Restaurants want a reception robot that stands at the door, welcomes guests and shows them a menu, so that staff can stay with the tables. It should look like a friendly, female-styled hostess with her hands folded in front. It plays a spoken greeting, turns its head and lifts its arms.

Staff drive it by remote control. It also follows the magnetic floor tape and the 125 kHz route cards that restaurants already have. Guests and children will bump into it and lean on its hands. If it runs into someone ahead or behind on its route, it must stop before anything hard reaches them. Staff must be able to push it away when it has no power. It works indoors, on tiles and short access ramps, among spilled drinks.

The maker is a small sheet-metal and plastics works that builds to order and assembles by hand. It cannot pay for hardened moulding tools. This is a cheap product for its kind, so cost matters a great deal.

| Target or limit | Value |
|---|---|
| Yearly volume | 100 |
| Height | 1,600 mm, ±50 |
| Footprint, to pass a 700 mm doorway | at most 650 wide, 700 deep |
| Mass | 30 kg |
| Supply and average draw | 24 V, 35 W |
| Running time on one charge | 8 h |
| Speed by remote control | at least 0.4 m/s |
| Speed on the tape | at least 0.2 m/s |
| Parked on a ramp, power cut | holds on 1:12 |
| Guest leaning on the hands | 100 N downward |
| Menu card in either hand | 0.1 kg |
| Arm lift; head turn | at least 40°; 40° each way |
| Height of the stop control | 900 to 1,200 mm |

## Design

**What a tall, light figure has to survive**

The pieces add up to an estimated 33 kg, 325 N, with the centre of mass about 470 mm high and 13 mm ahead of the axle. Four cases size the robot:
- A 1:12 ramp pulls with 325 / 12 = 27 N.
- A guest presses 100 N on the left wrist, 218 mm ahead of the shoulder axis: 22 N m.
- A push at the shoulders is limited by the robot tipping over, at about 49 N sideways and 56 N forward.
- On its route it touches a person and has to stop.

**Standing and driving**

1. *Two drive wheels in the middle, four castors at the corners.* With a single castor in front, the robot would tip backward at 325 × 0.013 = 4 N m. Wheels at the back would cure that, but the front would swing wide in a doorway. Central wheels turn it on the spot.

2. *Unsprung castors, sprung wheels.* Sprung castors would have to resist 325 × 0.47 = 153 N m per radian just to keep the figure upright. So the castors are unsprung and the wheels follow the floor, rising 12 and sinking 9 mm. Both wheels trail on one welded cradle, whose 20 mm tube ties them together against roll. Two 9.5 N/mm springs, compressed by 10 mm, give 2 × 95 × 77 / 145 = 101 N at the wheels. The cradle's own weight adds about 59 N, which makes 160 N. At a friction of 0.5 the grip is 80 N, and 80 / (1 + 0.5 × 62 / 145) = 66 N in braking, which unloads the wheels. Compressed by 6 mm, the springs would leave 49 N there, too little to stop a 40 kg robot within the foam down a wet ramp.

3. *Bought 24 V gearmotors with spring-applied brakes.* At 60 rpm a 150 mm wheel runs at 0.47 m/s. Starting at 1.2 m/s² takes 40 N, or 1.5 N m a wheel, against 7 N m rated. Grip is the limit, not torque. The gearhead's bearings carry the overhung wheel.

4. *A wheel lift for a dead robot.* The brakes hold when power fails, so the robot cannot be pushed. Half a turn of a knob at the back brings an eccentric under the cradle's tail and lifts it 7.6 mm. That raises the near wheel by 7.6 × 145 / 236 = 4.7 mm and the far one, as the tube twists, by about 3.5. The robot then rolls on its castors. A hand release on each brake would mean opening the base.

5. *Anti-tip rollers.* One at each end, 1.5 mm above the floor and 237 mm from the axle, reaches beyond the castors.

**Touching a guest**

6. *A safety edge on foam.* On the tape the robot runs at 0.2 m/s, where a 30 ms delay and 2 m/s² of braking take 6 + 10 = 16 mm. That braking needs 33 × 2 = 66 N at the tyres. It also unloads the trailing wheels, to 160 − 66 × 62 / 145 = 132 N, so it takes a friction of 0.5, as on wet tile. The rear castors then only just stay down, with 66 × 0.47 = 31 N m against 325 × 0.17 − 132 × 0.183 = 31; on a rougher floor the nose rocks onto its roller. Down a wet ramp, a robot of 40 kg has 66 − 33 = 33 N left to brake with and takes 6 + 24 = 30 mm; from 0.25 m/s it would take 45. The bought edge is only 8 mm thick, and 35 mm of foam behind it would give only about 25 mm. So the foam is 60 mm deep at front and back and gives about 43. It runs round the corners, which swing widest, and along the sides, where 25 mm gives about 18 and keeps the edge outside the vent hoods. When the robot turns on the spot, its wheels keep to 0.1 m/s. The corners then sweep at 0.19 m/s and stop in 6 + 5 = 11 mm. A comparator drops the drive relay and the brakes without the processor. At 0.47 m/s the stopping distance is about 70 mm, so that speed needs the remote's key held and 1 m clear on the radar.

**A spine inside thin shells**

7. *A steel mast carries the load.* Load-bearing shells would send every push through bonded seams at the narrow waist. A 30 × 30 × 1.5 tube sees 56 N × 0.93 m = 52 N m at its foot, about 35 MPa, and bends by about 3 mm at its head. The same tube in aluminium would bend three times as far. It stands on a 4 mm deck on four posts, above the battery and drives.

8. *Vacuum-formed ABS skins, 2 to 3 mm thick.* A hundred sets a year suit cheap forming plugs. Skirt and chest split at the sides, and their halves lean in 3° from the seam to leave the plug.

9. *Rotationally moulded nylon arms.* A bent, closed hollow limb comes out in one piece, where formed halves would leave a seam along the forearm.

**Arms that guests will pull**

10. *A slipping joint.* Even if all 1.3 kg of arm and joint acted 0.2 m out, with a card 0.4 m out, the joint would need 2.55 + 0.39 = 2.94 N m. A NEMA 17 stepper with a 27:1 planetary gearhead gives 3. The guest's 22 N m would break that gearhead, which bears 5 N m for a moment. A clutch therefore slips at 3.5 N m, and the arm sinks onto a fixed pin. At 31 mm radius the pin takes 700 N, about 110 MPa in bending. The two 6805 bearings, 26 mm apart, see under 1.2 kN each. An absolute sensor on the arm side shows any slip.

11. *The left arm lifts first,* because its hand lies over the right one. The servo board reads both angles and keeps that order. Raised hands reach beyond the bumper, so the controller drives only while both arms are down.

12. *The head turns on a hollow shaft.* A stepper drives it through 4:1 spur gears: 0.26 × 4 = 1.0 N m before losses. The head's cable runs up the 12 mm bore.

**Wiring**

The upper body's loom runs inside the mast. All leads of the base cover meet in one plug. The leads of screen and microphone hang in loops, so the chest front can be drawn forward before it is unplugged. The stop button, on the back of the chest, cuts the drives but leaves the logic on.

**How the pieces are made**

- Skins, caps and visor: vacuum formed and routed; ABS, the visor acrylic.
- Heart, neck, collar, belt, hands, ears: printed in ABS or PETG, painted.
- Plates and brackets: laser-cut and bent; 5052 aluminium, with zinc-plated steel at castors, rollers, cradle lugs and battery.
- Mast and cradle: sawn and laser-cut steel, welded and powder coated.
- Hubs, housings, shafts, posts: turned 6061 aluminium; clutch spindles in stainless steel.
- Bought: gearmotors, wheels, castors, battery, drivers, screen, computer, sensors, bearings.

**Order of assembly**

1. Press the studs into the chassis plate; fit blocks, spring stems, floor sensors, castors, rollers and wheel lift.
2. Lower the cradle in with motors and wheels; add radar, springs, drivers and battery.
3. Fit deck, posts, mast and skirt as one column.
4. Lower the base cover over the skirt; fit its four screws, the knob and the hatch.
5. Fit belt, cross plate and shoulder frame, then the bench-set shoulder joints, arms and caps.
6. Fit neck drive, neck and collar, chest front, chest back, then the head.

For service, four screws, the knob and one plug free the base cover. A wheel slides off sideways by four screws. Two screws free a shoulder cap and show the clutch nuts.

**Check against the brief**

- Height: met, 1,598 mm.
- Footprint: met with the arms down, 619 wide and 663 deep, or 650 by 700 once enlarged.
- Mass: missed, about 33 kg estimated; to be weighed. Less weight would tip sooner: will the buyer take 33 kg, and what the larger base and any ballast add?
- Supply: met, 24 V. The 35 W draw is to be tested.
- Running time: met by calculation, 24 × 15 / 35 = 10 h; to be tested.
- Speed: met, 0.47 m/s by remote and 0.2 m/s on tape.
- Stopping on contact: met by calculation on level tile, 16 mm against about 43 mm of give at front and back; to be tested. This holds only with the arms down, where the controller keeps them whenever it drives. Missed down a ramp: the foam has room for the 30 mm a wet one takes, even at 40 kg, but the robot leans and its folded hands reach a person before the edge does.
- Ramp: met by calculation, 66 N of grip against 27 in the worse direction, nose downhill; to be tested on wet tile.
- Leaning on hands: met by calculation for pin and bearings, with the load at the wrist; the load also falls short of lifting the rear castors. A load further out on the hand, and the bonds of plug and hand in the nylon arm, are still to be worked out and load-tested.
- Card: met for torque, 2.9 against 3 N m. Nothing in the model grips it yet; each hand needs a clip or slot.
- Arm lift and head turn: met, 45° and 45° each way.
- Stop control: met, 1,050 mm.
- Pushing without power: met on a flat floor with the wheel lift up. Missed over a 1:12 ramp's crest, which stands 205 / 2 / 12 = 8.5 mm above the castors' line, so the braked wheels drag. The eccentric needs more throw, to raise both wheels clear of that.
- Spilled drinks: a foam seal at the skirt and hoods over the vents are there to shed them; not shown until a splash test with the power on.
- Greeting, remote, tape and route cards: loudspeaker and both floor sensors are in the model, and the controller is to take the remote's radio; the card reader's range under the aluminium plate has to be measured.
- Volume suits the processes; cost is not costed, and must be before release.

Weak spots, all still open:
- About 49 N sideways or 56 N forward at the shoulders tips it over, so standing up to a child's push counts as missed. The base must grow to the allowed 650 by 700 mm, with anti-tip rollers outside the castors too, and be tested against a leaning child's push. The foam leaves it only 15 mm more at each side and 18 mm at each end, worth 325 × 18 / 1,170 = 5 N forward at shoulder height, so ballast low in the base must make up whatever the test finds missing. Its mass is still to be worked out, and so is a place for the side rollers where they don't ground on a ramp's crest.
- There is no drop sensor, so tape must be laid clear of stairs. Sensors at both ends must watch the floor beyond the bumper and stop it before an edge, tested from 0.47 m/s down a wet ramp, where a 40 kg robot takes about 150 mm. Their range, their angle past the foam and their place in the cover are still to be worked out.
- Down a 1:12 ramp the folded hands, 266 mm ahead of the axle and 840 mm above the bumper, lean 840 / 12 = 70 mm further forward. At 336 mm they meet an upright person before the edge does at 332. They must fold 25 mm nearer the body. With the edge 18 mm further out on the larger base, that leaves 350 − 311 = 39 mm for a stop of 30, to be tested against an upright dummy.
- Arms have no brake and sink when power is cut, slowed only by the braking resistor. How hard they then pinch fingers between the hands must be worked out and tested; if it can hurt a child, the shoulders need brakes.

The model that follows has neither the larger base, with its side rollers and ballast, nor the drop sensors, nor the hands folded nearer the body, nor the higher wheel lift, nor a grip for the card. All five hold up its release, and so do the open tests, the costing and the buyer's answer on the mass.

design.py (build123d, millimetres) builds the pieces and their assembly, and ends with product, the parts list, where each made piece names the folder of its shop programs. Part 1 of 5:

FILE: design.py
"""Restaurant greeter robot: a hollow figure on a two-wheel base, with lifting arms and a turning head."""

import functools
import math

from build123d import *


# ================================================================ Outer form
# Rows: height, half width, depth to the front, depth to the back, fullness (2 is an ellipse), dip of the ring at front and back
BASE_ROWS = [(5, 277, 264, 264, 5, 0), (70, 274, 261, 261, 5, 0), (135, 271, 258, 258, 5, 0), (180, 268, 254, 254, 4.8, 3), (222, 260, 243, 243, 4.3, 12),
             (263, 243, 222, 222, 3.5, 25), (291, 219, 197, 197, 2.8, 33), (307, 194, 174, 174, 2.4, 35), (323, 140, 122, 122, 2.2, 24), (331, 50, 45, 45, 2, 0)]  # the wall leans in 2.6 degrees
SKIRT_ROWS = [(205, 194, 173, 173, 2.3, 0), (310, 191, 170, 170, 2.3, 0), (470, 179, 158, 158, 2.3, 0), (650, 158, 137, 137, 2.3, 0), (790, 137, 116, 116, 2.3, 0),
              (860, 122, 102, 102, 2.3, 0), (915, 107, 89, 89, 2.3, 0), (955, 102, 83, 83, 2.3, 0), (990, 101, 82, 82, 2.3, 0)]
CHEST_ROWS = [(955, 101, 82, 82, 2.3, 0), (986, 102, 83, 83, 2.3, 0), (1017, 112, 89, 87, 2.4, 0), (1047, 126, 97, 91, 2.5, 0), (1077, 141, 106, 95, 2.7, 0), (1108, 153, 114, 98, 2.9, 0),
              (1145, 165, 119, 100, 3, 0), (1195, 169, 108, 98, 3.1, 0), (1230, 156, 91, 87, 3, 0), (1251, 125, 73, 72, 2.7, 0), (1264, 85, 51, 51, 2.3, 0), (1270, 35, 22, 22, 2, 0)]
NECK_ROWS = [(1215, 74, 72, 72, 2, 0), (1255, 74, 72, 72, 2, 0), (1275, 77, 79, 74, 2, 0), (1295, 88, 89, 80, 2, 0), (1320, 105, 101, 90, 2, 0), (1355, 129, 116, 103, 2, 0)]
NECK_OPENING = (NECK_ROWS[0][1] + 1.5, NECK_ROWS[0][2] + 1.5, 2)
SEAM_DRAFT = 3  # half shells lean in from their seam by so many degrees
BASE_WALL, SKIRT_WALL, CHEST_WALL, FACE_WALL, HAIR_WALL, ARM_WALL, TRIM_WALL = 3, 2.5, 2.5, 2, 2, 3, 2.5
GLUE, TRIM_GAP, PAINT_GAP = 0.15, 0.09, 0.04  # bond line, room at a trimmed edge, room under a painted seat
BASE_RIM_Z, BUMPER_H, BUMPER_T, BUMPER_ROUND = 20, 25, 8, 5  # safety edge 25 x 8
CUSHION_DEPTH, CUSHION_SIDE = 60, 25  # the foam behind the safety edge at front and back, and at the sides
WELL, SEAL_W, SEAL_H, SEAL_SQUEEZE = (195, 175, 2.2), 5, 5, 1.5  # the opening that the skirt stands in: half width, half depth, fullness; the foam that seals it
BELT_Z, BELT_H, BELT = 962, 18, (105, 86, 2.3)
SHOULDER_Z, ARM_X, CAP_R, CAP_IN, CAP_OUT, CAP_FLAT, CAP_GAP = 1170, 195, 66, 136, 252, 27, 1.5
CAP_DRAFT = 2  # the drum tapers by so many degrees
HEART = [(0, 1218), (30, 1222), (66, 1228), (93, 1219), (105, 1189), (104, 1150), (93, 1115), (72, 1078), (40, 1053), (0, 1037)]  # one half: x, z
PANEL_W, PANEL_H, PANEL_N, PANEL_T, PANEL_Y, PANEL_Z, PANEL_TILT = 128, 122, 3.6, 2, -130, 1141, 12
COLLAR_LOW, COLLAR_HIGH = (1253, 1320, 100), (1287, 1340, 113)  # edges of the band: height at the V, height at the sides, half width of the V
HEAD_Z, HEAD_R, HEAD_HALF, HEAD_OPENING = 1459, 127, 137, 76
VISOR_HALF, VISOR_TOP, VISOR_BOTTOM, VISOR_BROW, VISOR_CHIN, VISOR_LAP = 95, 1484, 1388, 7, 25, 7
HAIRLINE = [[(-140, 1474), (-120, 1474)], [(-120, 1474), (-90, 1514), (-50, 1556)], [(-50, 1556), (8, 1526), (66, 1511), (104, 1497), (140, 1470)]]  # x, z
PARTING_R = 8.5  # the cutter rounds the parting's tip
EYE_X, EYE_Z, EYE_HALF, EYE_DROP, SMILE_Z, SMILE_HALF, SMILE_RISE, STROKE = 54, 1455, 17, 13, 1387, 15, 7, 4.7
LOCK = [(0, 1368), (-31, 1388), (-50, 1417), (-26, 1407), (0, 1404)]  # the lock of hair on a cheek: y, z
EAR_D, EAR_IN, EAR_OUT, EAR_ROUND = 74, 125.5, 154, 14
HOOD_Y, HOOD_Z, HOOD_LENGTH, LARGE_HOOD, SMALL_HOOD = -135, 142, 60, (288, 30, 20), (281, 25, 12)  # hoods: outer x, height, vent
LENS_Y = -206
# Arms, each in its own upright plane: along the plane, across it, height below the cap, half size in the plane, half size across
ARM_D, ARM_TOP_Z, ARM_PLUG = 76, 1106, 22
LEFT_ARM_ROWS = [(0, 0, ARM_PLUG, 38, 38), (0, 0, -60, 38, 38), (0, 0, -135, 38, 38), (6, 0, -176, 38, 38), (22, 0, -199, 38, 38), (52, 0, -214, 37, 37), (113, 0, -224, 35, 34), (200, 0, -236, 36, 31), (263, 0, -238, 33, 27)]
RIGHT_ARM_ROWS = [(0, 0, ARM_PLUG, 38, 38), (0, 0, -40, 38, 38), (1, 0, -100, 38, 38), (6, 0, -143, 38, 38), (21, 0, -173, 37, 37), (52, 0, -196, 35, 35), (123, 0, -222, 33, 33), (180, 0, -238, 32, 30), (228, 0, -247, 30, 25)]
LEFT_ARM_TURN, RIGHT_ARM_TURN = -124, -53  # heading of the forearms from +x
# Hands from the wrist: along the forearm, to its left, up, half height, half thickness
LEFT_PALM_ROWS = [(0, 0, 0, 25, 20), (12, 0, 0, 24, 19), (30, -4, -2, 27, 18), (50, -16, -5, 31, 16), (63, -29, -6, 29, 12), (67, -34, -6, 22, 5)]
LEFT_FINGERS, LEFT_THUMB = [(54, -20, -5), (69, -37, -6), (78, -55, -5), (80, -68, -4)], [(22, -8, 12), (34, -20, 20), (42, -38, 21), (45, -52, 19)]
RIGHT_PALM_ROWS = [(0, 0, 0, 23, 19), (10, 0, 0, 22, 18), (26, 4, -3, 25, 17), (45, 15, -11, 29, 15), (58, 27, -18, 27, 12), (62, 32, -21, 20, 5)]
RIGHT_FINGERS, RIGHT_THUMB = [(49, 19, -13), (63, 35, -23), (73, 52, -31), (77, 63, -34)], [(20, 8, 8), (30, 20, 9), (38, 36, 3), (42, 48, -3)]
FINGER_PITCH, FINGER_R, WRIST_D, WRIST_PLUG = 13, 8, 24, 12
WRIST_PEG, WRIST_PEG_AT = 6, 18  # a second peg sets the hand's turn

# ================================================================ Chassis
TAP_DRILL = {3: 2.5, 4: 3.3, 5: 4.2, 6: 5}
CLEAR = {3: 3.4, 4: 4.5, 5: 5.5, 6: 6.6, 8: 9, 10: 10.5}
CLINCH_HOLE, STANDOFF_HOLE, STANDOFF_L = 5.4, 4.2, 10  # self-clinching M4 nut and M3 standoff
PLATE_W, PLATE_L, PLATE_R, PLATE_T, PLATE_Z = 524, 498, 105, 5, 28
PLATE_TOP, NOTCH_ROUND, STEEL_T = PLATE_Z + PLATE_T, 5, 3
WHEEL_D, WHEEL_W, RIM_D, TRACK, WHEEL_ROOM = 150, 36, 120, 420, 6
AXLE_Z = WHEEL_D / 2
MOTOR_X, MOTOR_SIDE, MOTOR_OFFSET, MOTOR_BOSS, MOTOR_PCD, MOTOR_L = 178, 80, 15, 34, 94, 118  # 80 mm gearhead: four M5 on a circle of 94
BRAKE_D, BRAKE_L = 56, 28  # the holding brake on the motor's tail
MOTOR_HOLES = [(MOTOR_PCD / 2 * math.cos(a), MOTOR_OFFSET + MOTOR_PCD / 2 * math.sin(a)) for a in (math.radians(45 + 90 * k) for k in range(4))]
AXLE_D, AXLE_COLLAR, AXLE_END, KEY_W, KEY_L, KEY_AT = 12, 8, 35, 4, 20, 22  # key DIN 6885 A 4 x 4 x 20
HUB_D, HUB_L, HUB_FLANGE, HUB_PCD, HUB_FACE, KEYWAY_TO, WHEEL_WEB, HUB_WASHER_T = 28, 28, 62, 48, 21, 7.8, 5, 3
CASTOR_X, CASTOR_Y, CASTOR_H, CASTOR_D, CASTOR_W, CASTOR_TRAIL, CASTOR_HEAD, CASTOR_STEM, CASTOR_WINDOW = 155, 205, 70, 50, 18, 22, 36, (10, 15), 104
CORNERS = {"front left": (1, -1), "front right": (-1, -1), "rear left": (1, 1), "rear right": (-1, 1)}
BRIDGE_FOOT, BRIDGE_W, BRIDGE_TURN = 28, 40, 12  # a bridge is turned to follow the plate's corner
BRIDGE_BOLTS = [(x, y) for x in (-72, 72) for y in (-10, 10)]
# An anti-tip roller at each end meets the floor after 1.7 degrees of pitch, while the drive wheels still bear; its axle is a shoulder screw ISO 7379 8 x 16
ROLLER_Y, ROLLER_D, ROLLER_W, ROLLER_BORE, ROLLER_GAP, ROLLER_NOTCH = 237, 40, 15.6, 8.1, 1.5, (42, 46)
ROLLER_AXLE_D, ROLLER_AXLE_L, ROLLER_THREAD, ROLLER_HOLE = 8, 16, (6, 11), 6.2
ROLLER_Z, ROLLER_BRACKET_W, ROLLER_FOOT, ROLLER_BOLTS = ROLLER_D / 2 + ROLLER_GAP, 24, 58, [(30, 0), (48, 0)]
# The four castors are rigid. Both drive wheels trail on one welded cradle, which rises 12 and sinks 9 at the axle; its springs and its weight hold them down with 160 N
BRACKET_T, BRACKET_EDGE, PIVOT_Y, PIVOT_Z, PIVOT_D, PIVOT_WALL, PIVOT_BOSS = 4, 8, -145, 62, 20, 1.5, 32
BUSH_D, BUSH_L, BUSH_FLANGE, BUSH_FLANGE_T, END_PLAY = 23, 16.5, 30, 1.5, 0.2
LUG_X, LUG_W, LUG_FOOT = MOTOR_X + BRACKET_T + END_PLAY + BUSH_FLANGE_T, 40, 34
LUG_BOLTS, PIVOT_HALF = [(24, y) for y in (-10, 10)], 199
SPRING_X, SPRING_Y, SPRING_D, SPRING_WIRE, SPRING_COILS, SPRING_FREE, SPRING_FITTED = 157, -68, 23, 2.8, 8, 58, 48  # 9.5 N/mm
STEM_D, STEM_FOOT_D, STEM_FOOT_H, SEAT_D, SEAT_SLEEVE_D, SEAT_SLEEVE_L, SEAT_T = 10, 20, 21.5, 24, 16, 41, 4
SPRING_Z, STEM_THREADS = PIVOT_Z + BRACKET_T / 2, [(6, 15), (5, 11)]  # size and depth, at the foot and at the top
STEMS, TAB_EDGE = [(side * SPRING_X, SPRING_Y) for side in (1, -1)], 15
# Wheel lift: half a turn of a knob at the back brings an eccentric under the cradle's tail and raises the braked wheels 4 off the floor; it rests on a stop past its centre
LIFT_X, LIFT_Y, LIFT_Z, LIFT_PAST = MOTOR_X + BRACKET_T / 2, 91, 85, 15
CAM_D, CAM_W, CAM_THROW, CAM_PLAY, TAIL_Z = 50, 12, 12, 0.4, 114
STAND_W, STAND_WALL, STAND_BOSS, STAND_BASE, STAND_EDGE, STAND_BOLTS = 26, 8, 10, 5, 9, [(-27, 22), (33, 0)]
LIFT_SHAFT_D, LIFT_SHAFT_START, LIFT_SHAFT_END, LIFT_BORE, LIFT_THREAD = 10, -14, 153, 10.3, (4, 10)  # lengths count from the middle of the cam
LIFT_PIN_D, LIFT_PIN_HOLE, CAM_PIN_L, KNOB_PIN_L, KNOB_PIN_AT = 4, 3.98, 24, 16, LIFT_SHAFT_END - 18
KNOB_D, KNOB_SLEEVE, KNOB_FLOOR, KNOB_L, KNOB_WING, KNOB_WING_AT, KNOB_HOLE = 18, 23, 4, 36, (52, 10, 17), 6, 20
BATTERY, BATTERY_Y, TRAY_T, STRAP_W, PAD_T, PAD_GAP, PACK_SOCKETS = (170, 84, 115), -88, 1.5, 50, 3, 2.2, 110
STRAP_BOLTS = [(x, y) for x in (-101, 101) for y in (-14, 14)]
DRIVER, DRIVER_AT, DRIVER_PITCH = (84, 62, 28), [(-60, 88), (60, 88)], 96
RELAY_AT, STRIP_AT, STRIP_PITCH, EARTH_AT, TAG_T, TAG_L = (203, 143), (-204, 130), 66, (-152, 130), 1.6, 14  # relay and strip stand clear of what drips from the deck
RESISTOR, RESISTOR_AT, RESISTOR_PITCH = (80, 20, 14), (0, 133), 92
CONNECTOR, CONNECTOR_AT, CONNECTOR_PITCH, CONNECTOR_PLUG = (40, 24, 22), (-20, 199), 52, (36, 12, 18)
RADAR, RADAR_PITCH, RADAR_Y, RADAR_Z = (44, 32, 12), 56, -210, 104  # it looks ahead through the cover's wall
RADAR_FOOT, RADAR_BOLTS = 26, [(x, 16) for x in (-24, 24)]
TAPE_Y, TAPE_PITCH, READER_PITCH, UNIT_EAR_T = -100, 150, 84, 3
FLOOR_LEADS_Y = 42  # the floor sensors' leads pass through a bush in the chassis plate
POSTS, POST_D, POST_L, POST_THREAD = [(x, y) for x in (-126, 126) for y in (-76, 76)], 14, 200, (6, 15)
DECK_W, DECK_L, DECK_R, DECK_T = 400, 360, 150, 4
DECK_Z = PLATE_TOP + POST_L
HEM_Z = DECK_Z + DECK_T
HEM_BOLTS, RING_T, HEM_RING_W = [(0, -154), (0, 154), *((x, y) for x in (-165, 165) for y in (-62, 62))], 8, 26
BLOCKS, BLOCK_W, BLOCK_H, BLOCK_REACH = [((0, y), (x, 0)) for x in (-1, 1) for y in (-105, 105)] + [((-42 * y, 0), (0, y)) for y in (-1, 1)], 26, 34, 19
BLOCK_PEG, BLOCK_PEG_HOLE, BLOCK_PEG_AT, COVER_SCREW_AT = 4, 4.4, (-1, 9), 25  # the cover's screws stand above the bumper, at the sides
BLOCK_LEAN = (BASE_ROWS[0][1] - BASE_ROWS[1][1]) / (BASE_ROWS[1][0] - BASE_ROWS[0][0])
SONARS, SONAR_Z, SONAR_D = [((0, 60), (x, 0)) for x in (-1, 1)] + [((x, 0), (0, 1)) for x in (-115, 115)], 110, 19
BUMPER_LEAD_AT, BUMPER_LEAD_HOLE = (83, 39), 4  # y and z on the right side
HATCH_Z, HATCH, HATCH_T, HATCH_WINDOW, HATCH_PITCH = 152, (180, 72), 2, (140, 48), (162, 52)
SWITCH_AT, FUSE_AT, SOCKET_AT = (-40, 0), (0, 0), (40, 0)
HATCH_HOLES = [(SWITCH_AT, 28), (FUSE_AT, 24), (SOCKET_AT, 24), *(((x * HATCH_PITCH[0] / 2, y * HATCH_PITCH[1] / 2), CLEAR[4]) for x in (-1, 1) for y in (-1, 1))]
CONTROLLER, CONTROLLER_Y, CONTROLLER_PITCH, BOARD_T = (130, 76), 96, (120, 66), 1.6
CONTROLLER_SOCKETS = {"supply": (-47, 29), "right driver": (-30, 30), "card": (-15, 30), "loom": (2, 30), "tape": (20, 30), "left driver": (35, 30), "relay": (49, 30), "cover": (-30, -30), "radar": (30, -30),
                      "left brake": (58, 12), "right brake": (58, 2)}
SPEAKER_Z, SPEAKER_PITCH, SPEAKER_SEAT, GRILLE_PITCH, GRILLE_D = 720, 63, 86, 10, 6
BATTEN_W, LAP_W, LAP_T = 12, 16, 2  # ribs and strips behind the seams
SIDE_LAP, SHOULDER_LAP = [(103, 1003), (142, 1089)], [(82, 1260), (127, 1246)]  # their ends: x, z

# ================================================================ Mast, shoulders, neck and head
MAST, MAST_WALL, MAST_R, FLANGE_T, FOOT_W, FOOT_PITCH, MAST_HEAD_W, MAST_HEAD_PITCH, FRAME_Z = 30, 1.5, 3, 5, 104, 80, 76, 54, 1100
CROSS_W, CROSS_T, CARRIER_BOLTS = 228, 6, [(x, y) for x in (-60, 60) for y in (-28, 28)]  # the plate that carries both shoulders
CROSS_Z, MAST_BOLTS = FRAME_Z - CROSS_T, [(x * MAST_HEAD_PITCH / 2, y * MAST_HEAD_PITCH / 2) for x in (-1, 1) for y in (-1, 1)]
MAST_L = CROSS_Z - HEM_Z - 2 * FLANGE_T
LOOM_HOLE, MAST_BORE, WAIST_OPENING = 22, 24, 82  # the loom's plugs pass through the bushes
WAIST_BOLTS = [(x, y) for x in (-58, 58) for y in (-24, 24)]
WAIST_Z = BELT_Z - RING_T - FLANGE_T
FRAME_X, FRAME_W, FRAME_T, FRAME_LIP, NECK_Z, LIGHT_T = 122, 90, 3, 30, 1235, 2
LIP_BOLTS = [(x, y) for x in (-102, 102) for y in (-28, 28)]
CARRIER_Y, CARRIER_W = 54, 170
HEART_POSTS, BACK_POSTS, POST_OD = [(x, z) for x in (-70, 70) for z in (1140, 1206)], [(x, z) for x in (-72, 72) for z in (1122, 1186)], 14
STOP_Z, STOP_HOLE, STOP_WALL, STOP_PAD = 1050, 22.3, 5.5, 44  # the stop button on the back of the chest
GASKET_T, GASKET_FITTED = 1.5, 1.3  # it beds the button on the curved wall
MIC_D, MIC_H, MIC_Y, MIC_Z, MIC_PORT = 9.7, 4.5, -125, 1066, 2
SCREEN, CHEST_WINDOW = (121, 77, 7), (160, 96, 16)
CHEST_HOLES = [*((post, POST_OD + 2) for post in HEART_POSTS[1::2]), ((0, MIC_Z), 12)]
COMPUTER, COMPUTER_Z, COMPUTER_PITCH = (85, 56), 1144, (58, 49)
SERVO_BOARD, SERVO_Z, SERVO_HOLES = (120, 76), 1126, [(x, y) for x in (-55, 55) for y in (-8, 30)]
SERVO_SOCKETS = {"left motor": (-34, 31), "neck motor": (0, 31), "right motor": (34, 31), "left angle": (-50, -31), "face": (-37, -31), "computer": (-21, -31), "loom": (0, -31), "stop": (17, -31),
                 "neck home": (30, -31), "right angle": (46, -31)}
# One joint size for both shoulders and the neck; lengths count outward from the face that the housing stands on
BEARING_BORE, BEARING_OD, BEARING_W = 25, 37, 7  # 6805
BEARING_SEAT, BEARING_STEP = BEARING_OD - 0.02, 33.5  # the seat is N7
SPIGOT_D, SPIGOT_L, JOINT_FLANGE, JOINT_PCD, HOUSING_D, HOUSING_FLANGE_T, HOUSING_L = 44, 6, 76, 62, 48, 14, 27
GROOVE_D, GROOVE_W, NOSE_D, NOSE_AT, COLLAR_D = 23.9, 1.3, 22, -10, 28  # circlip DIN 471 25 x 1.2
SPACER_D, SPACER_COLLAR, SPACER_L = 28.4, 33, HOUSING_L + SPIGOT_L - 2 * BEARING_W  # it carries the press from one inner ring to the other
ARM_FLANGE_AT, ARM_FLANGE_T, ARM_PILOT, ARM_PCD, ACCESS_HOLE = 28, 8, 26, 40, 8.5
ARM_SEAT = ARM_FLANGE_AT + ARM_FLANGE_T
# The gearhead turns a keyed spindle, which grips two linings that are bonded to the hollow shoulder shaft. Its nut is set with a torque wrench until the joint slips at 3.5 N m, then locked:
# six disc springs in series then give about 540 N over 3 of travel, a sixth of a turn changes the torque by 0.1 N m, and 3 N m are left after 0.8 of wear
SPINDLE_D, SPINDLE_FLATS, SPINDLE_START, SPINDLE_HUB, SPINDLE_BORE_L, SPINDLE_CENTRE = 12, 10, -26.5, 20, 21, 3
SPINDLE_PITCH, SPINDLE_THREAD_L, THIN_NUT_FLATS, THIN_NUT_H = 1, 17, 18, 6  # nuts ISO 4035 M12 x 1
LINING_D, LINING_BORE, LINING_T, PRESSURE_T, DISC_D, DISC_T, DISC_FITTED = 24, 12.2, 1.5, 3, 25, 0.7, 1.1  # disc spring DIN 2093 C 25, 1.6 high when free
SHAFT_END = ARM_SEAT + 3
FLATS_FROM = SHAFT_END - 2  # the spindle's flats run into the shoulder shaft, so the pressure washer follows the linings as they wear
DISCS, DISCS_AT = 6, SHAFT_END + LINING_T + PRESSURE_T
CLUTCH_NUT_AT = DISCS_AT + DISCS * DISC_FITTED + PRESSURE_T
SPINDLE_END = CLUTCH_NUT_AT + 2 * THIN_NUT_H + 2
DRIVE_KEY_W, DRIVE_KEY_L, DRIVE_KEY_AT, DRIVE_KEY_SEAT, DRIVE_KEYWAY_TO, DRIVE_KEYWAY_L = 2, 12, 11, 1.2, 5, 14  # key DIN 6885 A 2 x 2 x 12
ROOT_X, ROOT_T, ROOT_W, ROOT_PCD = FRAME_X + ARM_SEAT, 5, 68, 44  # the bracket that carries an arm
CAP_POST_D, CAP_POST_L, CAP_POST_THREAD, CAP_POSTS = 8, CAP_OUT - TRIM_WALL - ROOT_X - ROOT_T, (4, 13), [(-22, 0), (22, 0)]
PLUG_D, PLUG_L, PLUG_LIP, PLUG_FLOOR, PLUG_WALL, PLUG_BORE = 71, 25, 2, 8, 2, 28  # the cup that is bonded into an arm
PLUG_PIN_D, PLUG_PIN_L, PLUG_PIN_HOLE, PLUG_PIN_AT = 4, 6, 3.98, -10  # two dowels set the forearm's heading
FRAME_NUT_HOLE = 6.4  # self-clinching nut M5
PIN_D, PIN_HOLE, PIN_ANGLE, STOP_ANGLES = 8, 7.98, 45, (29.5, 150.5)  # the pins meet at -0.7 and 90.7 degrees in a shoulder, at 45.5 each way in the neck
BELL_END, BELL_WALL, BELL_FLANGE_T, BELL_D, BELL_BORE = -31, 4, 6, 46, 38
GEARHEAD_D, GEARHEAD_L, GEARHEAD_PCD, GEARHEAD_SHAFT, PILOT_D = 36, 35, 28, 8, 22
NEMA_SIDE, NEMA_PITCH, NEMA_SHAFT = 42.3, 31, 5  # NEMA 17: four M3 on a square of 31, pilot 22
HALL_D, HALL_L, HALL_GAP, HALL_AT, MAGNET_R = 8, 45, 3, (30, 38), 28
ARC_W, ARC_T, ARC_SPAN = 8, 2, 110  # the magnet from which a shoulder's angle is read
MAGNET_PRESS = 5.9  # a magnet of 6 is pressed into acetal
MODULE, GEAR_TEETH, PINION_TEETH, BACKLASH, GEAR_W, GEAR_L, GEAR_HUB, PINION_W, PINION_L, PINION_HUB = 1, 72, 18, 0.1, 8, 16, 38, 10, 18, 15
PINION_Y = MODULE * (GEAR_TEETH + PINION_TEETH) / 2
GEAR_Z = NECK_Z + NOSE_AT - GEAR_L
HANGER_Z, HANGER_HALF, HANGER_BOLTS = 1202, 46, [(x, y) for x in (-62, 62) for y in (-10, 10)]
NECK_BORE, NECK_COLUMN, NECK_PIN_AT, HEAD_FLANGE, HEAD_PCD, HEAD_PILOT, HEAD_SEAT_Z = 12, 32, 35, 60, 46, 24, 1345
NECK_BOLTS = [(x, y) for x in (-52, 52) for y in (-28, 28)]
YOKE_X, YOKE_W, TEMPLE_Y, TEMPLE_HOLE, TEMPLE_SPIGOT, EAR_NOTCH = 110, 64, 21, 9, 12, 14
MASK_INSET, MASK_LAP = 2 * FACE_WALL + 2.5, 3
FACE_Y, FACE_BOARD_Z, FACE_HOLES, GUIDE_GAP = -64, 1425, [(x, y) for x in (-20, 20) for y in (-20, 12)], 4
FACE_SOCKET = (0, 34)
FACE_BOARD = [(-30, -47), (30, -47), (80, 4), (80, 45), (-80, 45), (-80, 4)]
ARM_LIFT, HEAD_TURN = 45, 45

UP, DOWN = (Align.CENTER, Align.CENTER, Align.MIN), (Align.CENTER, Align.CENTER, Align.MAX)
CUT, KEEP = Mode.SUBTRACT, Mode.INTERSECT


# ================================================================ Places and outlines
def at(point, way=(0, 0, 1), side=None):
    """A place whose z axis points along way."""
    return Location(Plane(point, side, way) if side else Plane(point, z_dir=way))


def around(diameter, start=0.0, count=4):
    return [(diameter / 2 * math.cos(a), diameter / 2 * math.sin(a)) for a in (math.radians(start + 360 * k / count) for k in range(count))]


def grid(across, along):
    return [(x * across / 2, y * along / 2) for x in (-1, 1) for y in (-1, 1)]


def oval(turn, n):
    """A point of the unit oval of fullness n."""
    c, s = math.cos(turn), math.sin(turn)
    r = (abs(c) ** n + abs(s) ** n) ** (-1 / n)
    return r * c, r * s


def ring(points):
    return Wire([Edge.make_spline(points, periodic=True, parameters=list(range(len(points) + 1)))])


def oval_points(a, b, n, count=36):
    return [Vector(a * u, b * v) for u, v in (oval(math.pi / 2 - 2 * math.pi * j / count, n) for j in range(count))]


def oval_face(a, b, n):
    return Face(ring(oval_points(a, b, n)[::-1]))


def slab(low, high):
    return Solid.make_box(800, 800, high - low, Plane((-400, -400, low)))


def seam():
    """The gap between the front and the back half of a shell."""
    return Solid.make_box(800, 2 * TRIM_GAP, 1700, Plane((-400, -TRIM_GAP, 0)))


def forward(outline):
    """All that lies in front of the seam within an outline drawn in x and z."""
    return Solid.extrude(Plane.XZ * outline, (0, -300, 0))


def bent(points, thickness, radius, plane=Plane.XZ):
    """The section of a bent sheet about its middle line."""
    with BuildSketch(plane) as section:
        with BuildLine():
            FilletPolyline(*points, radius=radius + thickness / 2)
        trace(line_width=thickness)
    return section.sketch


def broken(points, size=0.5):
    """A turned section (radius, length; anticlockwise) with its outer corners chamfered."""
    out = []
    for a, b, c in zip([points[-1], *points], points, [*points[1:], points[0]]):
        before, after = Vector(b) - Vector(a), Vector(c) - Vector(b)
        if b[0] and before.normalized().cross(after.normalized()).Z > 0.99 and min(before.length, after.length) >= 3 * size:
            out += [tuple(Vector(b) - before.normalized() * size)[:2], tuple(Vector(b) + after.normalized() * size)[:2]]
        else:
            out.append(b)
    return out


def turned(points, size=0.5):
    with BuildSketch(Plane.XZ) as section:
        Polygon(*(broken(points, size) if size else points), align=None)
    return section.sketch


def tapped(size, depth):
    """A blind tapped hole down from the origin, with the drill's run-on."""
    core = TAP_DRILL[size] / 2
    return Solid.revolve(Face(Wire.make_polygon([(r, 0, -z) for r, z in ((0, 0), (size / 2, 0), (size / 2, depth), (core, depth), (core, depth + 3), (0, depth + 3 + 0.6 * core))])), 360, Axis.Z)


def gear_outline(teeth):
    """Involute teeth of 20 degrees; a tooth lies on +x."""
    pitch, angle = MODULE * teeth / 2, math.radians(20)
    base, root, tip = pitch * math.cos(angle), pitch - 1.25 * MODULE, pitch + MODULE
    spread = lambda r: (math.pi * MODULE / 2 - BACKLASH) / (2 * pitch) + math.tan(angle) - angle - math.tan(a := math.acos(min(base / r, 1))) + a
    point = lambda r, a: (r * math.cos(a), r * math.sin(a))
    low, edges = max(base, root), []
    for k in range(teeth):
        mid, following = 2 * math.pi * k / teeth, 2 * math.pi * (k + 1) / teeth
        for side in (-1, 1):
            edges.append(Edge.make_three_point_arc(*(point(r, mid + side * spread(r)) for r in (low, (low + tip) / 2, tip))))
            if low > root:
                edges.append(Edge.make_line(point(root, mid + side * spread(low)), point(low, mid + side * spread(low))))
        edges += [Edge.make_line(point(tip, mid - spread(tip)), point(tip, mid + spread(tip))), Edge.make_line(point(root, mid + spread(low)), point(root, following - spread(low)))]
    return Face(Wire(edges))


# ================================================================ Sculpted bodies
def blend(rows, count):
    """Rows at even steps, on curves that pass through the given ones and never overshoot them."""
    steps = [math.dist(a[:4], b[:4]) for a, b in zip(rows, rows[1:])]
    rates = [[(v - u) / h for u, v in zip(a, b)] for a, b, h in zip(rows, rows[1:], steps)]
    slopes = [rates[0], *([2 * p * q / (p + q) if p * q > 0 else 0 for p, q in zip(a, b)] for a, b in zip(rates, rates[1:])), rates[-1]]
    out = []
    for i in range(count):
        s, k = i * sum(steps) / (count - 1), 0
        while k < len(steps) - 1 and s > steps[k]:
            s, k = s - steps[k], k + 1
        t, h = s / steps[k], steps[k]
        out.append([(1 + 2 * t) * (1 - t) ** 2 * a + t * (1 - t) ** 2 * h * p + t * t * (3 - 2 * t) * b + t * t * (t - 1) * h * q for a, b, p, q in zip(rows[k], rows[k + 1], slopes[k], slopes[k + 1])])
    return out


def skin_point(row, turn):
    z, width, front, back, n, dip = row
    u, v = oval(turn, n)
    return Vector(width * u, v * ((front + back) / 2 + (back - front) / 2 * math.tanh(3 * v) / math.tanh(3)), z - dip * math.sin(turn) ** 2)


def skin(rows, inset=0.0, side=0, sections=30):
    """A smooth upright solid through the rows, its surface moved inward by inset; side -1 or 1 gives the front or back half, with draft from the seam."""
    fine, wires = blend(rows, 4 * sections + 1), []
    turns = [side * math.pi * j / 20 for j in range(21)] if side else [math.pi / 2 + math.pi * (j + 0.5) / 20 for j in range(40)]
    for k in range(0, len(fine), 4):
        points = []
        for turn in turns:
            point = skin_point(fine[k], turn)
            sideways = skin_point(fine[k], turn + 0.01) - skin_point(fine[k], turn - 0.01)
            normal = sideways.cross(skin_point(fine[min(k + 1, len(fine) - 1)], turn) - skin_point(fine[max(k - 1, 0)], turn)).normalized()
            point -= normal * inset + Vector(normal.X, 0, normal.Z) * side * point.Y * math.tan(math.radians(SEAM_DRAFT))
            points.append(Vector(point.X, 0, point.Z) if side and turn in (turns[0], turns[-1]) else point)
        if k in (0, len(fine) - 1):
            points = [Vector(p.X, p.Y, points[0].Z) for p in points]
        wires.append(Wire([Edge.make_spline(points, parameters=list(range(21))), Edge.make_line(points[-1], points[0])]) if side else ring(points))
    return Solid.make_loft(wires)


@functools.cache
def base_body(inset=0.0):
    return skin(BASE_ROWS, inset)


@functools.cache
def skirt_body(side, inset=0.0):
    return skin(SKIRT_ROWS, inset, side, 24)


@functools.cache
def chest_body(side, inset=0.0):
    return skin(CHEST_ROWS, inset, side)


@functools.cache
def neck_body(inset=0.0):
    return skin(NECK_ROWS, inset, 0, 24)


@functools.cache
def head_half(side, inset=0.0):
    """The front (-1) or back (1) half of the helmet's egg."""
    outline = Edge.make_ellipse(HEAD_HALF - inset, HEAD_R - inset, Plane((0, 0, HEAD_Z), (0, 0, 1), (0, side, 0)), 0, 180)
    return Solid.revolve(Face(Wire([outline, Edge.make_line(outline @ 1, outline @ 0)])), 180, Axis.Z).clean()


def limb_planes(rows, count, upright):
    """Sections along a bent line: each plane with its two half sizes; the first size starts along upright and follows the line without twist."""
    fine, side, out = blend(rows, 8 * count + 1), Vector(upright), []
    for k in range(0, len(fine), 8):
        way = (Vector(fine[min(k + 1, len(fine) - 1)][:3]) - Vector(fine[max(k - 1, 0)][:3])).normalized()
        side = (side - way * side.dot(way)).normalized()
        out.append((Plane(fine[k][:3], side, way), *fine[k][3:]))
    return out


def limb_ring(plane, a, b):
    return ring([plane.from_local_coords((a * math.cos(t), b * math.sin(t), 0)) for t in (j * math.pi / 8 for j in range(16))])


def limb(rows, count=12):
    """A smooth solid along a bent line."""
    return Solid.make_loft([limb_ring(*section) for section in limb_planes(rows, count, (0, 0, 1))])


def finger(line, radius):
    """A finger along a line of points, with a round tip."""
    tip, way = Vector(line[-1]), (Vector(line[-1]) - Vector(line[-2])).normalized()
    sizes = [radius * (1 - 0.06 * k) for k in range(len(line))]
    end = [(*(tip + way * sizes[-1] * math.sin(a)), sizes[-1] * math.cos(a), sizes[-1] * math.cos(a)) for a in (0.5, 0.9, 1.25)]
    return limb([(*p, r, r) for p, r in zip(line, sizes)] + end, count=20)


@functools.cache
def wall_plane(body, start, way):
    """The plane that touches a body where a line from inside leaves it; z points out, y upward."""
    point, normal = max(body.find_intersection_points(Axis(start, way)), key=lambda hit: hit[0].dot(Vector(way)))
    normal *= math.copysign(1, normal.dot(Vector(way)))
    return Plane(point, Vector(0, 0, 1).cross(normal), normal)


def block_places():
    """The six cover blocks on the chassis plate; x points at the wall."""
    walls = [wall_plane(base_body(BASE_WALL), (*start, PLATE_TOP), (*way, 0)) for start, way in BLOCKS]
    ways = [Vector(wall.z_dir.X, wall.z_dir.Y, 0).normalized() for wall in walls]
    return [at(wall.origin - way * BLOCK_REACH, side=way) for wall, way in zip(walls, ways)]


def cover_screw_seat():
    """On a cover block: the outside of the wall, where the screw's head bears."""
    return at((BLOCK_REACH - COVER_SCREW_AT * BLOCK_LEAN, 0, COVER_SCREW_AT), (1, 0, BLOCK_LEAN)) * Pos(0, 0, BASE_WALL)


def cover_screw_places():
    return [block * cover_screw_seat() for block, (_, way) in zip(block_places(), BLOCKS) if way[0]]


def sonar_planes():
    return [wall_plane(base_body(), (*start, SONAR_Z), (*way, 0)) for start, way in SONARS]


def lens_plane():
    return wall_plane(base_body(), (0, LENS_Y, DECK_Z / 2), (0, 0, 1))


def bumper_lead_place():
    return wall_plane(base_body(), (0, *BUMPER_LEAD_AT), (-1, 0, 0)).location


def knob_hole_place():
    return at(wall_plane(base_body(), (LIFT_X, 0, LIFT_Z), (0, 1, 0)).origin, (0, 1, 0))


def hatch_plane():
    return wall_plane(base_body(), (0, 0, HATCH_Z), (0, 1, 0))


def stop_plane():
    return wall_plane(chest_body(1), (0, 1, STOP_Z), (0, 1, 0))


def stop_place():
    return stop_plane().offset(GASKET_FITTED).location


def vents():
    """The place and size of the hole under each hood."""
    return [(at((side * 265, HOOD_Y, HOOD_Z + vent / 2 + 2), (side, 0, 0)), vent) for side, (_, _, vent) in ((-1, LARGE_HOOD), (1, SMALL_HOOD))]


def speaker_plane():
    """The face of the loudspeaker's seat; z points at the skirt."""
    return wall_plane(skirt_body(1, SKIRT_WALL), (0, 1, SPEAKER_Z), (0, 1, 0)).offset(-14)


def grille():
    return [(0, 0), *(p for k in (1, 2, 3) for p in around(2 * k * GRILLE_PITCH, 0, 6 * k))]


def skirt_section(z):
    """What the skirt leaves free at that height, less the bond line."""
    with BuildSketch() as section:
        for side in (-1, 1):
            face = Pos(0, 0, -z) * (skirt_body(side, SKIRT_WALL + GLUE) & slab(z, z + 20)).faces().sort_by(Axis.Z)[0]
            add(face if face.normal_at().Z > 0 else -face)
    return section.sketch


PANEL = Plane((0, PANEL_Y, PANEL_Z), (1, 0, 0), (0, -math.cos(math.radians(PANEL_TILT)), math.sin(math.radians(PANEL_TILT))))


def heart_mound():
    """The heart rises from its outline on the chest to the rim of the panel."""
    line = Edge.make_spline([(x, 0, z) for x, z in HEART])
    side = [wall_plane(chest_body(-1), (p.X, -1, p.Z), (0, -1, 0)).origin - Vector(0, 3, 0) for p in (line.position_at(j / 18) for j in range(19))]
    foot = side + [Vector(-p.X, p.Y, p.Z) for p in side[-2:0:-1]]
    rim = [PANEL.from_local_coords(p) for p in oval_points(PANEL_W / 2 + 2.5, PANEL_H / 2 + 2.5, PANEL_N)]
    rings = [ring([Vector(p.X + (q.X - p.X) * t, p.Y + (q.Y - p.Y) * (1.5 * t - 0.5 * t * t), p.Z + (q.Z - p.Z) * t) for p, q in zip(foot, rim)]) for t in (0, 0.5, 1)]
    root = ring([Vector(p.X, -60, p.Z) for p in foot])
    return Solid(Shell([Face(root), *Shell.make_loft([root, rings[0]]).faces(), *Shell.make_loft(rings).faces(), Face(rings[-1])])).fix()


def above_collar(tip, side, reach, lower=0.0):
    """All that lies above an edge of the collar: level at the back, a rounded V at the front."""
    slope, wide = (side - tip) / reach, reach + 20
    a, b, c, d = ((x, tip - lower + abs(x) * slope) for x in (-wide, -14, 14, wide))
    edge = Wire([Edge.make_line(a, b), Edge.make_tangent_arc(b, (1, -slope), c), Edge.make_line(c, d), Edge.make_line(d, a)])
    return forward(Face(edge)) + slab(side - lower, side + 100)


def visor_outline():
    w, top, bottom = VISOR_HALF, VISOR_TOP, VISOR_BOTTOM
    with BuildSketch() as outline:
        with BuildLine():
            ThreePointArc((-w, top), (0, top + VISOR_BROW), (w, top))
            Line((w, top), (w, bottom))
            ThreePointArc((w, bottom), (0, bottom - VISOR_CHIN), (-w, bottom))
            Line((-w, bottom), (-w, top))
        make_face()
        fillet(outline.vertices(), 6)
    return outline.face()


def hairline():
    line = Wire([Edge.make_spline(run) for run in HAIRLINE])
    return line.fillet_2d(PARTING_R, [line.vertices().sort_by(Axis.Y)[-1]])


def hair_outline():
    ends = [HAIRLINE[-1][-1], (140, 1620), (-140, 1620), HAIRLINE[0][0]]
    return Face(Wire([*hairline().edges(), *(Edge.make_line(a, b) for a, b in zip(ends, ends[1:]))]))


def face_lines():
    """The middle lines of the two arched eyes and the smile: x, z."""
    eyes = [[(x - EYE_HALF, EYE_Z - EYE_DROP), (x, EYE_Z), (x + EYE_HALF, EYE_Z - EYE_DROP)] for x in (-EYE_X, EYE_X)]
    return [*eyes, [(-SMILE_HALF, SMILE_Z + SMILE_RISE), (0, SMILE_Z), (SMILE_HALF, SMILE_Z + SMILE_RISE)]]


def face_paths():
    return [Wire(Wire.make_polygon(line, close=False).fillet_2d(6, [Vertex(*line[1], 0)])) for line in face_lines()]


def face_strokes(width):
    with BuildSketch() as strokes:
        for path in face_paths():
            SlotArc(path, width)
    return strokes.faces()


# ================================================================ Base cover and its fittings
def make_base_cover():
    with BuildPart() as cover:
        add(base_body())
        add(base_body(BASE_WALL), mode=CUT)
        add(slab(0, BASE_RIM_Z), mode=CUT)
        extrude(Pos(0, 0, HEM_Z) * oval_face(*WELL), 120, mode=CUT)
        for centre, size in HATCH_HOLES:  # behind the hatch
            with Locations(hatch_plane()), Locations(centre):
                Cylinder(size / 2, 30, mode=CUT)
        with Locations(*sonar_planes(), lens_plane()):
            Cylinder(SONAR_D / 2, 16, mode=CUT)
        for seats, size in ((cover_screw_places(), CLEAR[5]), ([knob_hole_place()], KNOB_HOLE), ([bumper_lead_place()], BUMPER_LEAD_HOLE)):
            with Locations(*seats):
                Cylinder(size / 2, 16, mode=CUT)
        for place, vent in vents():
            with Locations(place):
                Cylinder(vent / 2, 30, mode=CUT)
    return cover.part


def rim_line():
    """The outside of the foam round the cover's rim."""
    z, width, depth, _, n, _ = BASE_ROWS[0]
    inset = (BASE_RIM_Z - z) * BLOCK_LEAN - GLUE
    with BuildLine() as line:
        Spline(*oval_points(width - inset + CUSHION_SIDE, depth - inset + CUSHION_DEPTH, n, 40)[:11], tangents=((1, 0), (0, -1)))
        mirror(about=Plane.YZ)
        mirror(about=Plane.XZ)
    return line.wire()


def make_bumper():
    """A hollow rubber profile that switches when it is pressed. Its whole back is bonded to the cushions."""
    path = rim_line()
    with BuildPart() as bumper:
        with BuildSketch(Plane.XZ) as section:
            with Locations((path.vertices().sort_by(Axis.X)[-1].X + GLUE, 0)):
                Rectangle(BUMPER_T, BUMPER_H, align=Align.MIN)
            fillet(section.vertices().sort_by(Axis.X)[2:], BUMPER_ROUND)
        sweep(path=path)
    return bumper.part


def make_bumper_cushion():
    """Half a ring of closed-cell foam. It is firm enough to switch the edge, and then gives by 43 at front and back while the robot stops."""
    outside = rim_line()
    with BuildPart() as cushion:
        with BuildSketch():
            make_face(outside.edges())
            split(bisect_by=Plane.XZ.offset(TRIM_GAP))
        extrude(amount=BUMPER_H)
        add(Pos(0, 0, -BASE_RIM_Z) * base_body(-GLUE), mode=CUT)
        with Locations((Rot(0, 0, 180) * Pos(0, 0, BASE_RIM_Z)).inverse() * bumper_lead_place()):  # the edge's lead passes through the rear half
            Cylinder(BUMPER_LEAD_HOLE / 2, 3 * CUSHION_SIDE, mode=CUT)
    return cushion.part


def make_well_seal():
    """A foam strip under the edge of the well; it swells into the gap and presses on the skirt, so that spills run off over the cover."""
    a, b, n = WELL
    with BuildPart() as seal:
        extrude(Pos(0, 0, HEM_Z + RING_T) * oval_face(a + SEAL_W, b + SEAL_W, n), 120)
        add(base_body(BASE_WALL + GLUE), mode=KEEP)
        add(base_body(0.5) & Solid.extrude(Pos(0, 0, HEM_Z + RING_T) * oval_face(a - GLUE, b - GLUE, n), (0, 0, 120)))
        add(base_body(BASE_WALL + SEAL_H), mode=CUT)
        add([skirt_body(side, SEAL_SQUEEZE) for side in (-1, 1)], mode=CUT)
    return seal.part


def make_cover_block():
    face = BLOCK_REACH - GLUE
    with BuildPart() as block:
        with BuildSketch(Plane.XZ) as section:
            Polygon((-9, 0), (face, 0), (face - BLOCK_H * BLOCK_LEAN, BLOCK_H), (-9, BLOCK_H), align=None)
            chamfer(section.vertices().group_by(Axis.Y)[-1].sort_by(Axis.X)[-1], 3)  # it leads the cover on
        extrude(amount=BLOCK_W / 2, both=True)
        with Locations(BLOCK_PEG_AT):
            Cylinder(BLOCK_PEG / 2, PLATE_T, align=DOWN)
        Cylinder(3, 11, align=UP, mode=CUT)  # heat-set inserts M5
        with Locations(cover_screw_seat()):
            Cylinder(3, 15, align=DOWN, mode=CUT)
    return block.part


def hood(side, outer, height):
    """A hood over a vent in the base's side, open downward."""
    with BuildPart() as cover:
        for wall, mode in ((0, Mode.ADD), (TRIM_WALL, CUT)):
            with BuildSketch(Plane.XZ.offset(-HOOD_Y)) as section:
                Polygon(*((side * x, z) for x, z in ((255, HOOD_Z - wall), (outer - wall, HOOD_Z - wall), (outer - wall - height / 4, HOOD_Z + height - wall), (255, HOOD_Z + height - wall))), align=None)
                fillet(section.vertices().group_by(Axis.Y)[-1].sort_by(Axis.X)[0 if side < 0 else -1], 0.4 * height - wall)
            extrude(amount=HOOD_LENGTH / 2 - wall, both=True, mode=mode)
        add(base_body(), mode=CUT)
    return cover.part


def make_large_hood():
    return hood(-1, *LARGE_HOOD[:2])


def make_small_hood():
    return hood(1, *SMALL_HOOD[:2])


def make_hatch():
    with BuildPart() as hatch:
        with BuildSketch(Plane.XY.offset(HATCH_T)):
            RectangleRounded(*HATCH, 10)
        extrude(amount=-12)
        add(hatch_plane().location.inverse() * base_body(-PAINT_GAP), mode=CUT)
        with BuildSketch():
            RectangleRounded(*HATCH_WINDOW, 6)
        extrude(amount=-12, mode=CUT)
        for centre, size in ((SWITCH_AT, 23), (FUSE_AT, 12.2), (SOCKET_AT, 12.2), *((p, CLEAR[4]) for p in grid(*HATCH_PITCH))):
            with Locations(centre):
                Cylinder(size / 2, 30, mode=CUT)
    return hatch.part


def make_hatch_frame():
    with BuildPart() as frame:
        with BuildSketch(Plane.XY.offset(-14)):
            RectangleRounded(*HATCH, 10)
            RectangleRounded(HATCH_WINDOW[0] + 4, HATCH_WINDOW[1] + 4, 8, mode=CUT)
        extrude(amount=14)
        add(hatch_plane().location.inverse() * base_body(BASE_WALL + GLUE), mode=KEEP)
        with Locations(*grid(*HATCH_PITCH)):
            Cylinder(2.5, 40, mode=CUT)  # heat-set inserts M4
    return frame.part


# ================================================================ Chassis
BRIDGES = [Location((x * CASTOR_X, y * CASTOR_Y, 0), (0, 0, 90 - 90 * y - x * y * BRIDGE_TURN)) for x, y in CORNERS.values()]  # on the floor; y points outward
ENDS = [Rot(0, 0, turn) * Pos(0, ROLLER_Y) for turn in (180, 0)]


def in_plan(seats, points):
    """The x and y of each of the points, in each of the places."""
    return [tuple((seat * Pos(*point)).position)[:2] for seat in seats for point in points]


def plate_studs():
    """The self-clinching studs of the chassis plate by size: x, y and the thickness under the nut. The last four point down, for the floor sensors."""
    ears = lambda centre, pitch: [(centre[0] + side * pitch / 2, centre[1]) for side in (-1, 1)]
    holding = lambda thickness, *centres: [(x, y, thickness) for x, y in centres]
    six = holding(STEEL_T, *((side * (LUG_X + x), PIVOT_Y + y) for side in (1, -1) for x, y in LUG_BOLTS), *in_plan(BRIDGES, BRIDGE_BOLTS)) + holding(BRACKET_T, *in_plan(ENDS, ROLLER_BOLTS))
    five = holding(STAND_BASE, *in_plan([Pos(LIFT_X, LIFT_Y)], STAND_BOLTS)) + holding(2 * TRAY_T, *in_plan([Pos(0, BATTERY_Y)], STRAP_BOLTS), RELAY_AT)
    four = [*holding(LIGHT_T, *in_plan([Pos(0, RADAR_Y)], RADAR_BOLTS)), *holding(TAG_T, EARTH_AT),
            *holding(UNIT_EAR_T, *(stud for centre in DRIVER_AT for stud in ears(centre, DRIVER_PITCH)), *ears(STRIP_AT, STRIP_PITCH), *ears(RESISTOR_AT, RESISTOR_PITCH), *ears(CONNECTOR_AT, CONNECTOR_PITCH),
                     *ears((0, TAPE_Y), TAPE_PITCH), *ears((0, 0), READER_PITCH))]
    return {6: six, 5: five, 4: four}

def make_chassis_plate():
    with BuildPart() as plate:
        with BuildSketch():
            RectangleRounded(PLATE_W, PLATE_L, PLATE_R)
            with GridLocations(PLATE_W, 0, 2, 1):  # open to the edge, so that a wheel slides off its hub
                RectangleRounded(PLATE_W - TRACK + WHEEL_W + 2 * WHEEL_ROOM, WHEEL_D, 6, mode=CUT)
            with Locations(*BRIDGES), Locations((0, CASTOR_WINDOW / 2)):
                SlotCenterToCenter(CASTOR_WINDOW, CASTOR_WINDOW, rotation=90, mode=CUT)
            with Locations(*ENDS):
                RectangleRounded(*ROLLER_NOTCH, 6, mode=CUT)
            for amount in (-NOTCH_ROUND, NOTCH_ROUND):  # rounds the mouths of the notches
                offset(amount=amount)
            for centres, size in (([(-96, 0), (96, 0)], (82, 84)), ([(0, -65)], (130, 36)), (DRIVER_AT, (70, 50))):
                with Locations(*centres):  # windows that lighten the plate and let air in
                    RectangleRounded(*size, 12, mode=CUT)
            with Locations((0, FLOOR_LEADS_Y)):  # for the bush of the floor sensors' leads
                Circle(LOOM_HOLE / 2, mode=CUT)
            for size, studs in plate_studs().items():
                with Locations(*(stud[:2] for stud in studs)):
                    Circle(size / 2, mode=CUT)
            with Locations(*POSTS, *STEMS):
                Circle(CLEAR[6] / 2, mode=CUT)
            for point, size in (((0, 0), CLEAR[5]), (BLOCK_PEG_AT, BLOCK_PEG_HOLE)):
                with Locations(*in_plan(block_places(), [point])):
                    Circle(size / 2, mode=CUT)
        extrude(amount=PLATE_T)
    return plate.part


def make_motor_bracket():
    """A side arm of the cradle; its origin lies on the axle, and x points to the back, where its tail reaches over the wheel lift."""
    pivot, tail = (PIVOT_Y, PIVOT_Z - AXLE_Z), (LIFT_Y + CAM_W / 2 + BRACKET_EDGE, TAIL_Z - AXLE_Z)
    with BuildPart() as bracket:
        with BuildSketch():
            (left, low), (right, high) = min(MOTOR_HOLES, key=sum), max(MOTOR_HOLES, key=sum)
            with BuildLine():
                Polyline((pivot[0] - PIVOT_BOSS / 2, pivot[1] - PIVOT_BOSS / 2), (right + BRACKET_EDGE, low - BRACKET_EDGE), (right + BRACKET_EDGE, tail[1]), tail, (tail[0], high + BRACKET_EDGE),
                         (left - BRACKET_EDGE, high + BRACKET_EDGE), (pivot[0] - PIVOT_BOSS / 2, pivot[1] + PIVOT_BOSS / 2 - 4), close=True)
            make_face()
            fillet(vertices(), BRACKET_EDGE)
            Circle(MOTOR_BOSS / 2 + 0.15, mode=CUT)
            with Locations(*MOTOR_HOLES):
                Circle(CLEAR[5] / 2, mode=CUT)
            with Locations(pivot):
                Circle(PIVOT_D / 2 + 0.1, mode=CUT)
            with Locations((SPRING_Y, MOTOR_OFFSET)):
                Circle(14, mode=CUT)
        extrude(amount=BRACKET_T)
    return bracket.part


def make_pivot_tube():
    """It joins the cradle's arms, so that the robot does not roll on its springs."""
    with BuildPart() as tube:
        Cylinder(PIVOT_D / 2, 2 * PIVOT_HALF)
        Cylinder(PIVOT_D / 2 - PIVOT_WALL, 2 * PIVOT_HALF, mode=CUT)
    return tube.part


def make_spring_tab():
    """A gusset between tube and arm; its origin is the middle of the spring's seat, half way through."""
    arm, tube = MOTOR_X - SPRING_X, PIVOT_Y + PIVOT_D / 2 - SPRING_Y
    with BuildPart() as tab:
        with BuildSketch():
            Polygon((-TAB_EDGE, tube), (arm, tube), (arm, TAB_EDGE), (-TAB_EDGE, TAB_EDGE), align=None)
            fillet(vertices().group_by(Axis.Y)[-1].sort_by(Axis.X)[0], TAB_EDGE - 1)
            chamfer(vertices().group_by(Axis.Y)[0].sort_by(Axis.X)[-1], 6)  # room for the tube's weld
            Circle(STEM_D / 2 + 1, mode=CUT)
        extrude(amount=BRACKET_T / 2, both=True)
    return tab.part


HUB_SECTION = [(AXLE_D / 2, 0), (HUB_D / 2, 0), (HUB_D / 2, HUB_FACE - 8), (HUB_FLANGE / 2, HUB_FACE - 8), (HUB_FLANGE / 2, HUB_FACE), (HUB_D / 2 - 0.025, HUB_FACE), (HUB_D / 2 - 0.025, HUB_L), (AXLE_D / 2, HUB_L)]


def make_wheel_hub():
    with BuildPart() as hub:
        revolve(turned(HUB_SECTION), Axis.Z)
        Box(KEYWAY_TO, KEY_W, HUB_L, align=(Align.MIN, Align.CENTER, Align.MIN), mode=CUT)  # keyway DIN 6885
        with Locations(*around(HUB_PCD, 45)):
            Cylinder(2.5, HUB_L, align=UP, mode=CUT)
    return hub.part


def make_castor_bridge():
    t, top = STEEL_T, CASTOR_H - PLATE_TOP + STEEL_T / 2
    x = (CASTOR_WINDOW + t) / 2
    with BuildPart() as bridge:
        extrude(bent([(-x - BRIDGE_FOOT, t / 2), (-x, t / 2), (-x, top), (x, top), (x, t / 2), (x + BRIDGE_FOOT, t / 2)], t, t), BRIDGE_W / 2, both=True)
        with Locations(*BRIDGE_BOLTS):
            Cylinder(CLEAR[6] / 2, 20, mode=CUT)
        Cylinder(CLEAR[CASTOR_STEM[0]] / 2, 2 * top, align=UP, mode=CUT)
    return bridge.part


def make_roller_bracket():
    """Its foot lies on the chassis plate and its leg hangs through the notch; its origin is on the plate, over the roller."""
    t, x, axle = BRACKET_T, (ROLLER_AXLE_L + BRACKET_T) / 2, ROLLER_Z - PLATE_TOP
    with BuildPart() as bracket:
        extrude(bent([(ROLLER_FOOT, t / 2), (x, t / 2), (x, axle - ROLLER_BRACKET_W / 2)], t, t), ROLLER_BRACKET_W / 2, both=True)
        fillet(bracket.edges().filter_by(Axis.X).group_by(Axis.Z)[0], BRACKET_EDGE)
        with Locations(at((x, 0, axle), (1, 0, 0))):
            Cylinder(ROLLER_HOLE / 2, 2 * t, mode=CUT)
        with Locations(*ROLLER_BOLTS):
            Cylinder(CLEAR[6] / 2, 3 * t, mode=CUT)
    return bracket.part


def make_radar_bracket():
    """Its origin lies on the chassis plate, under the face that carries the radar."""
    t, high = LIGHT_T, RADAR_Z - PLATE_TOP
    with BuildPart() as bracket:
        extrude(bent([(RADAR_FOOT, t / 2), (t / 2, t / 2), (t / 2, high + RADAR[1] / 2)], t, t, Plane.YZ), RADAR_PITCH / 2 + 8, both=True)
        with Locations(*RADAR_BOLTS):
            Cylinder(CLEAR[4] / 2, 3 * t, mode=CUT)
        with Locations(at((0, t / 2, high), (0, 1, 0), (1, 0, 0))), GridLocations(RADAR_PITCH, 0, 2, 1):
            Cylinder(2, 3 * t, mode=CUT)
    return bracket.part


def make_cradle_lug():
    """It carries one end of the cradle's tube; its origin lies on the chassis plate, under the bush's flange."""
    t, pivot = STEEL_T, PIVOT_Z - PLATE_TOP
    with BuildPart() as lug:
        extrude(bent([(LUG_FOOT, t / 2), (t / 2, t / 2), (t / 2, pivot + LUG_W / 2)], t, t), LUG_W / 2, both=True)
        fillet(lug.edges().filter_by(Axis.X).group_by(Axis.Z)[-1], LUG_W / 2 - 2)
        with Locations(at((0, 0, pivot), (1, 0, 0))):
            Cylinder(BUSH_D / 2, 3 * t, mode=CUT)
        with Locations(*LUG_BOLTS):
            Cylinder(CLEAR[6] / 2, 3 * t, mode=CUT)
    return lug.part


STEM_L = SPRING_Z + SPRING_FITTED - PLATE_TOP
STEM_SECTION = [(0, 0), (STEM_FOOT_D / 2, 0), (STEM_FOOT_D / 2, STEM_FOOT_H), (STEM_D / 2 - 0.05, STEM_FOOT_H), (STEM_D / 2 - 0.05, STEM_L), (0, STEM_L)]
SEAT_SECTION = [(STEM_D / 2, -SEAT_SLEEVE_L), (SEAT_SLEEVE_D / 2, -SEAT_SLEEVE_L), (SEAT_SLEEVE_D / 2, 0), (SEAT_D / 2, 0), (SEAT_D / 2, SEAT_T), (CLEAR[5] / 2, SEAT_T), (CLEAR[5] / 2, 0), (STEM_D / 2, 0)]


def make_spring_stem():
    with BuildPart() as stem:
        revolve(turned(STEM_SECTION), Axis.Z)
        add(Rot(180, 0, 0) * tapped(*STEM_THREADS[0]), mode=CUT)
        add(Pos(0, 0, STEM_L) * tapped(*STEM_THREADS[1]), mode=CUT)
    return stem.part


def make_spring_seat():
    with BuildPart() as seat:
        revolve(turned(SEAT_SECTION), Axis.Z)
    return seat.part


def make_wheel_spring():
    with BuildPart() as spring:
        Cylinder(SPRING_D / 2, SPRING_FITTED, align=UP)
        Cylinder(SPRING_D / 2 - SPRING_WIRE, SPRING_FITTED, align=UP, mode=CUT)
    return spring.part


def cradle_angle(rim, z):
    """How far the cradle turns until a spring tab meets the rim of a stop at that height."""
    reach, rise = SPRING_Y - PIVOT_Y + rim - 0.5, z - PIVOT_Z
    return round(math.copysign(math.degrees(math.atan2(abs(rise), reach) - math.asin(BRACKET_T / 2 / math.hypot(reach, rise))), rise), 1)


ROLLER_SECTION = [(ROLLER_BORE / 2, 0), (ROLLER_D / 2 - 2, 0), (ROLLER_D / 2, 2), (ROLLER_D / 2, ROLLER_W - 2), (ROLLER_D / 2 - 2, ROLLER_W), (ROLLER_BORE / 2, ROLLER_W)]
CAM_SECTION = [(0, -CAM_W / 2), (CAM_D / 2, -CAM_W / 2), (CAM_D / 2, CAM_W / 2), (0, CAM_W / 2)]
CAM_PIN_DEPTH = CAM_D / 2 - CAM_THROW + CAM_PIN_L / 2 + 1
LIFT_SHAFT_SECTION = [(0, LIFT_SHAFT_START), (LIFT_SHAFT_D / 2, LIFT_SHAFT_START), (LIFT_SHAFT_D / 2, LIFT_SHAFT_END), (0, LIFT_SHAFT_END)]
POST_SECTION = [(0, 0), (POST_D / 2, 0), (POST_D / 2, POST_L), (0, POST_L)]


def make_roller():
    with BuildPart() as roller:
        revolve(turned(ROLLER_SECTION), Axis.Z)
    return roller.part
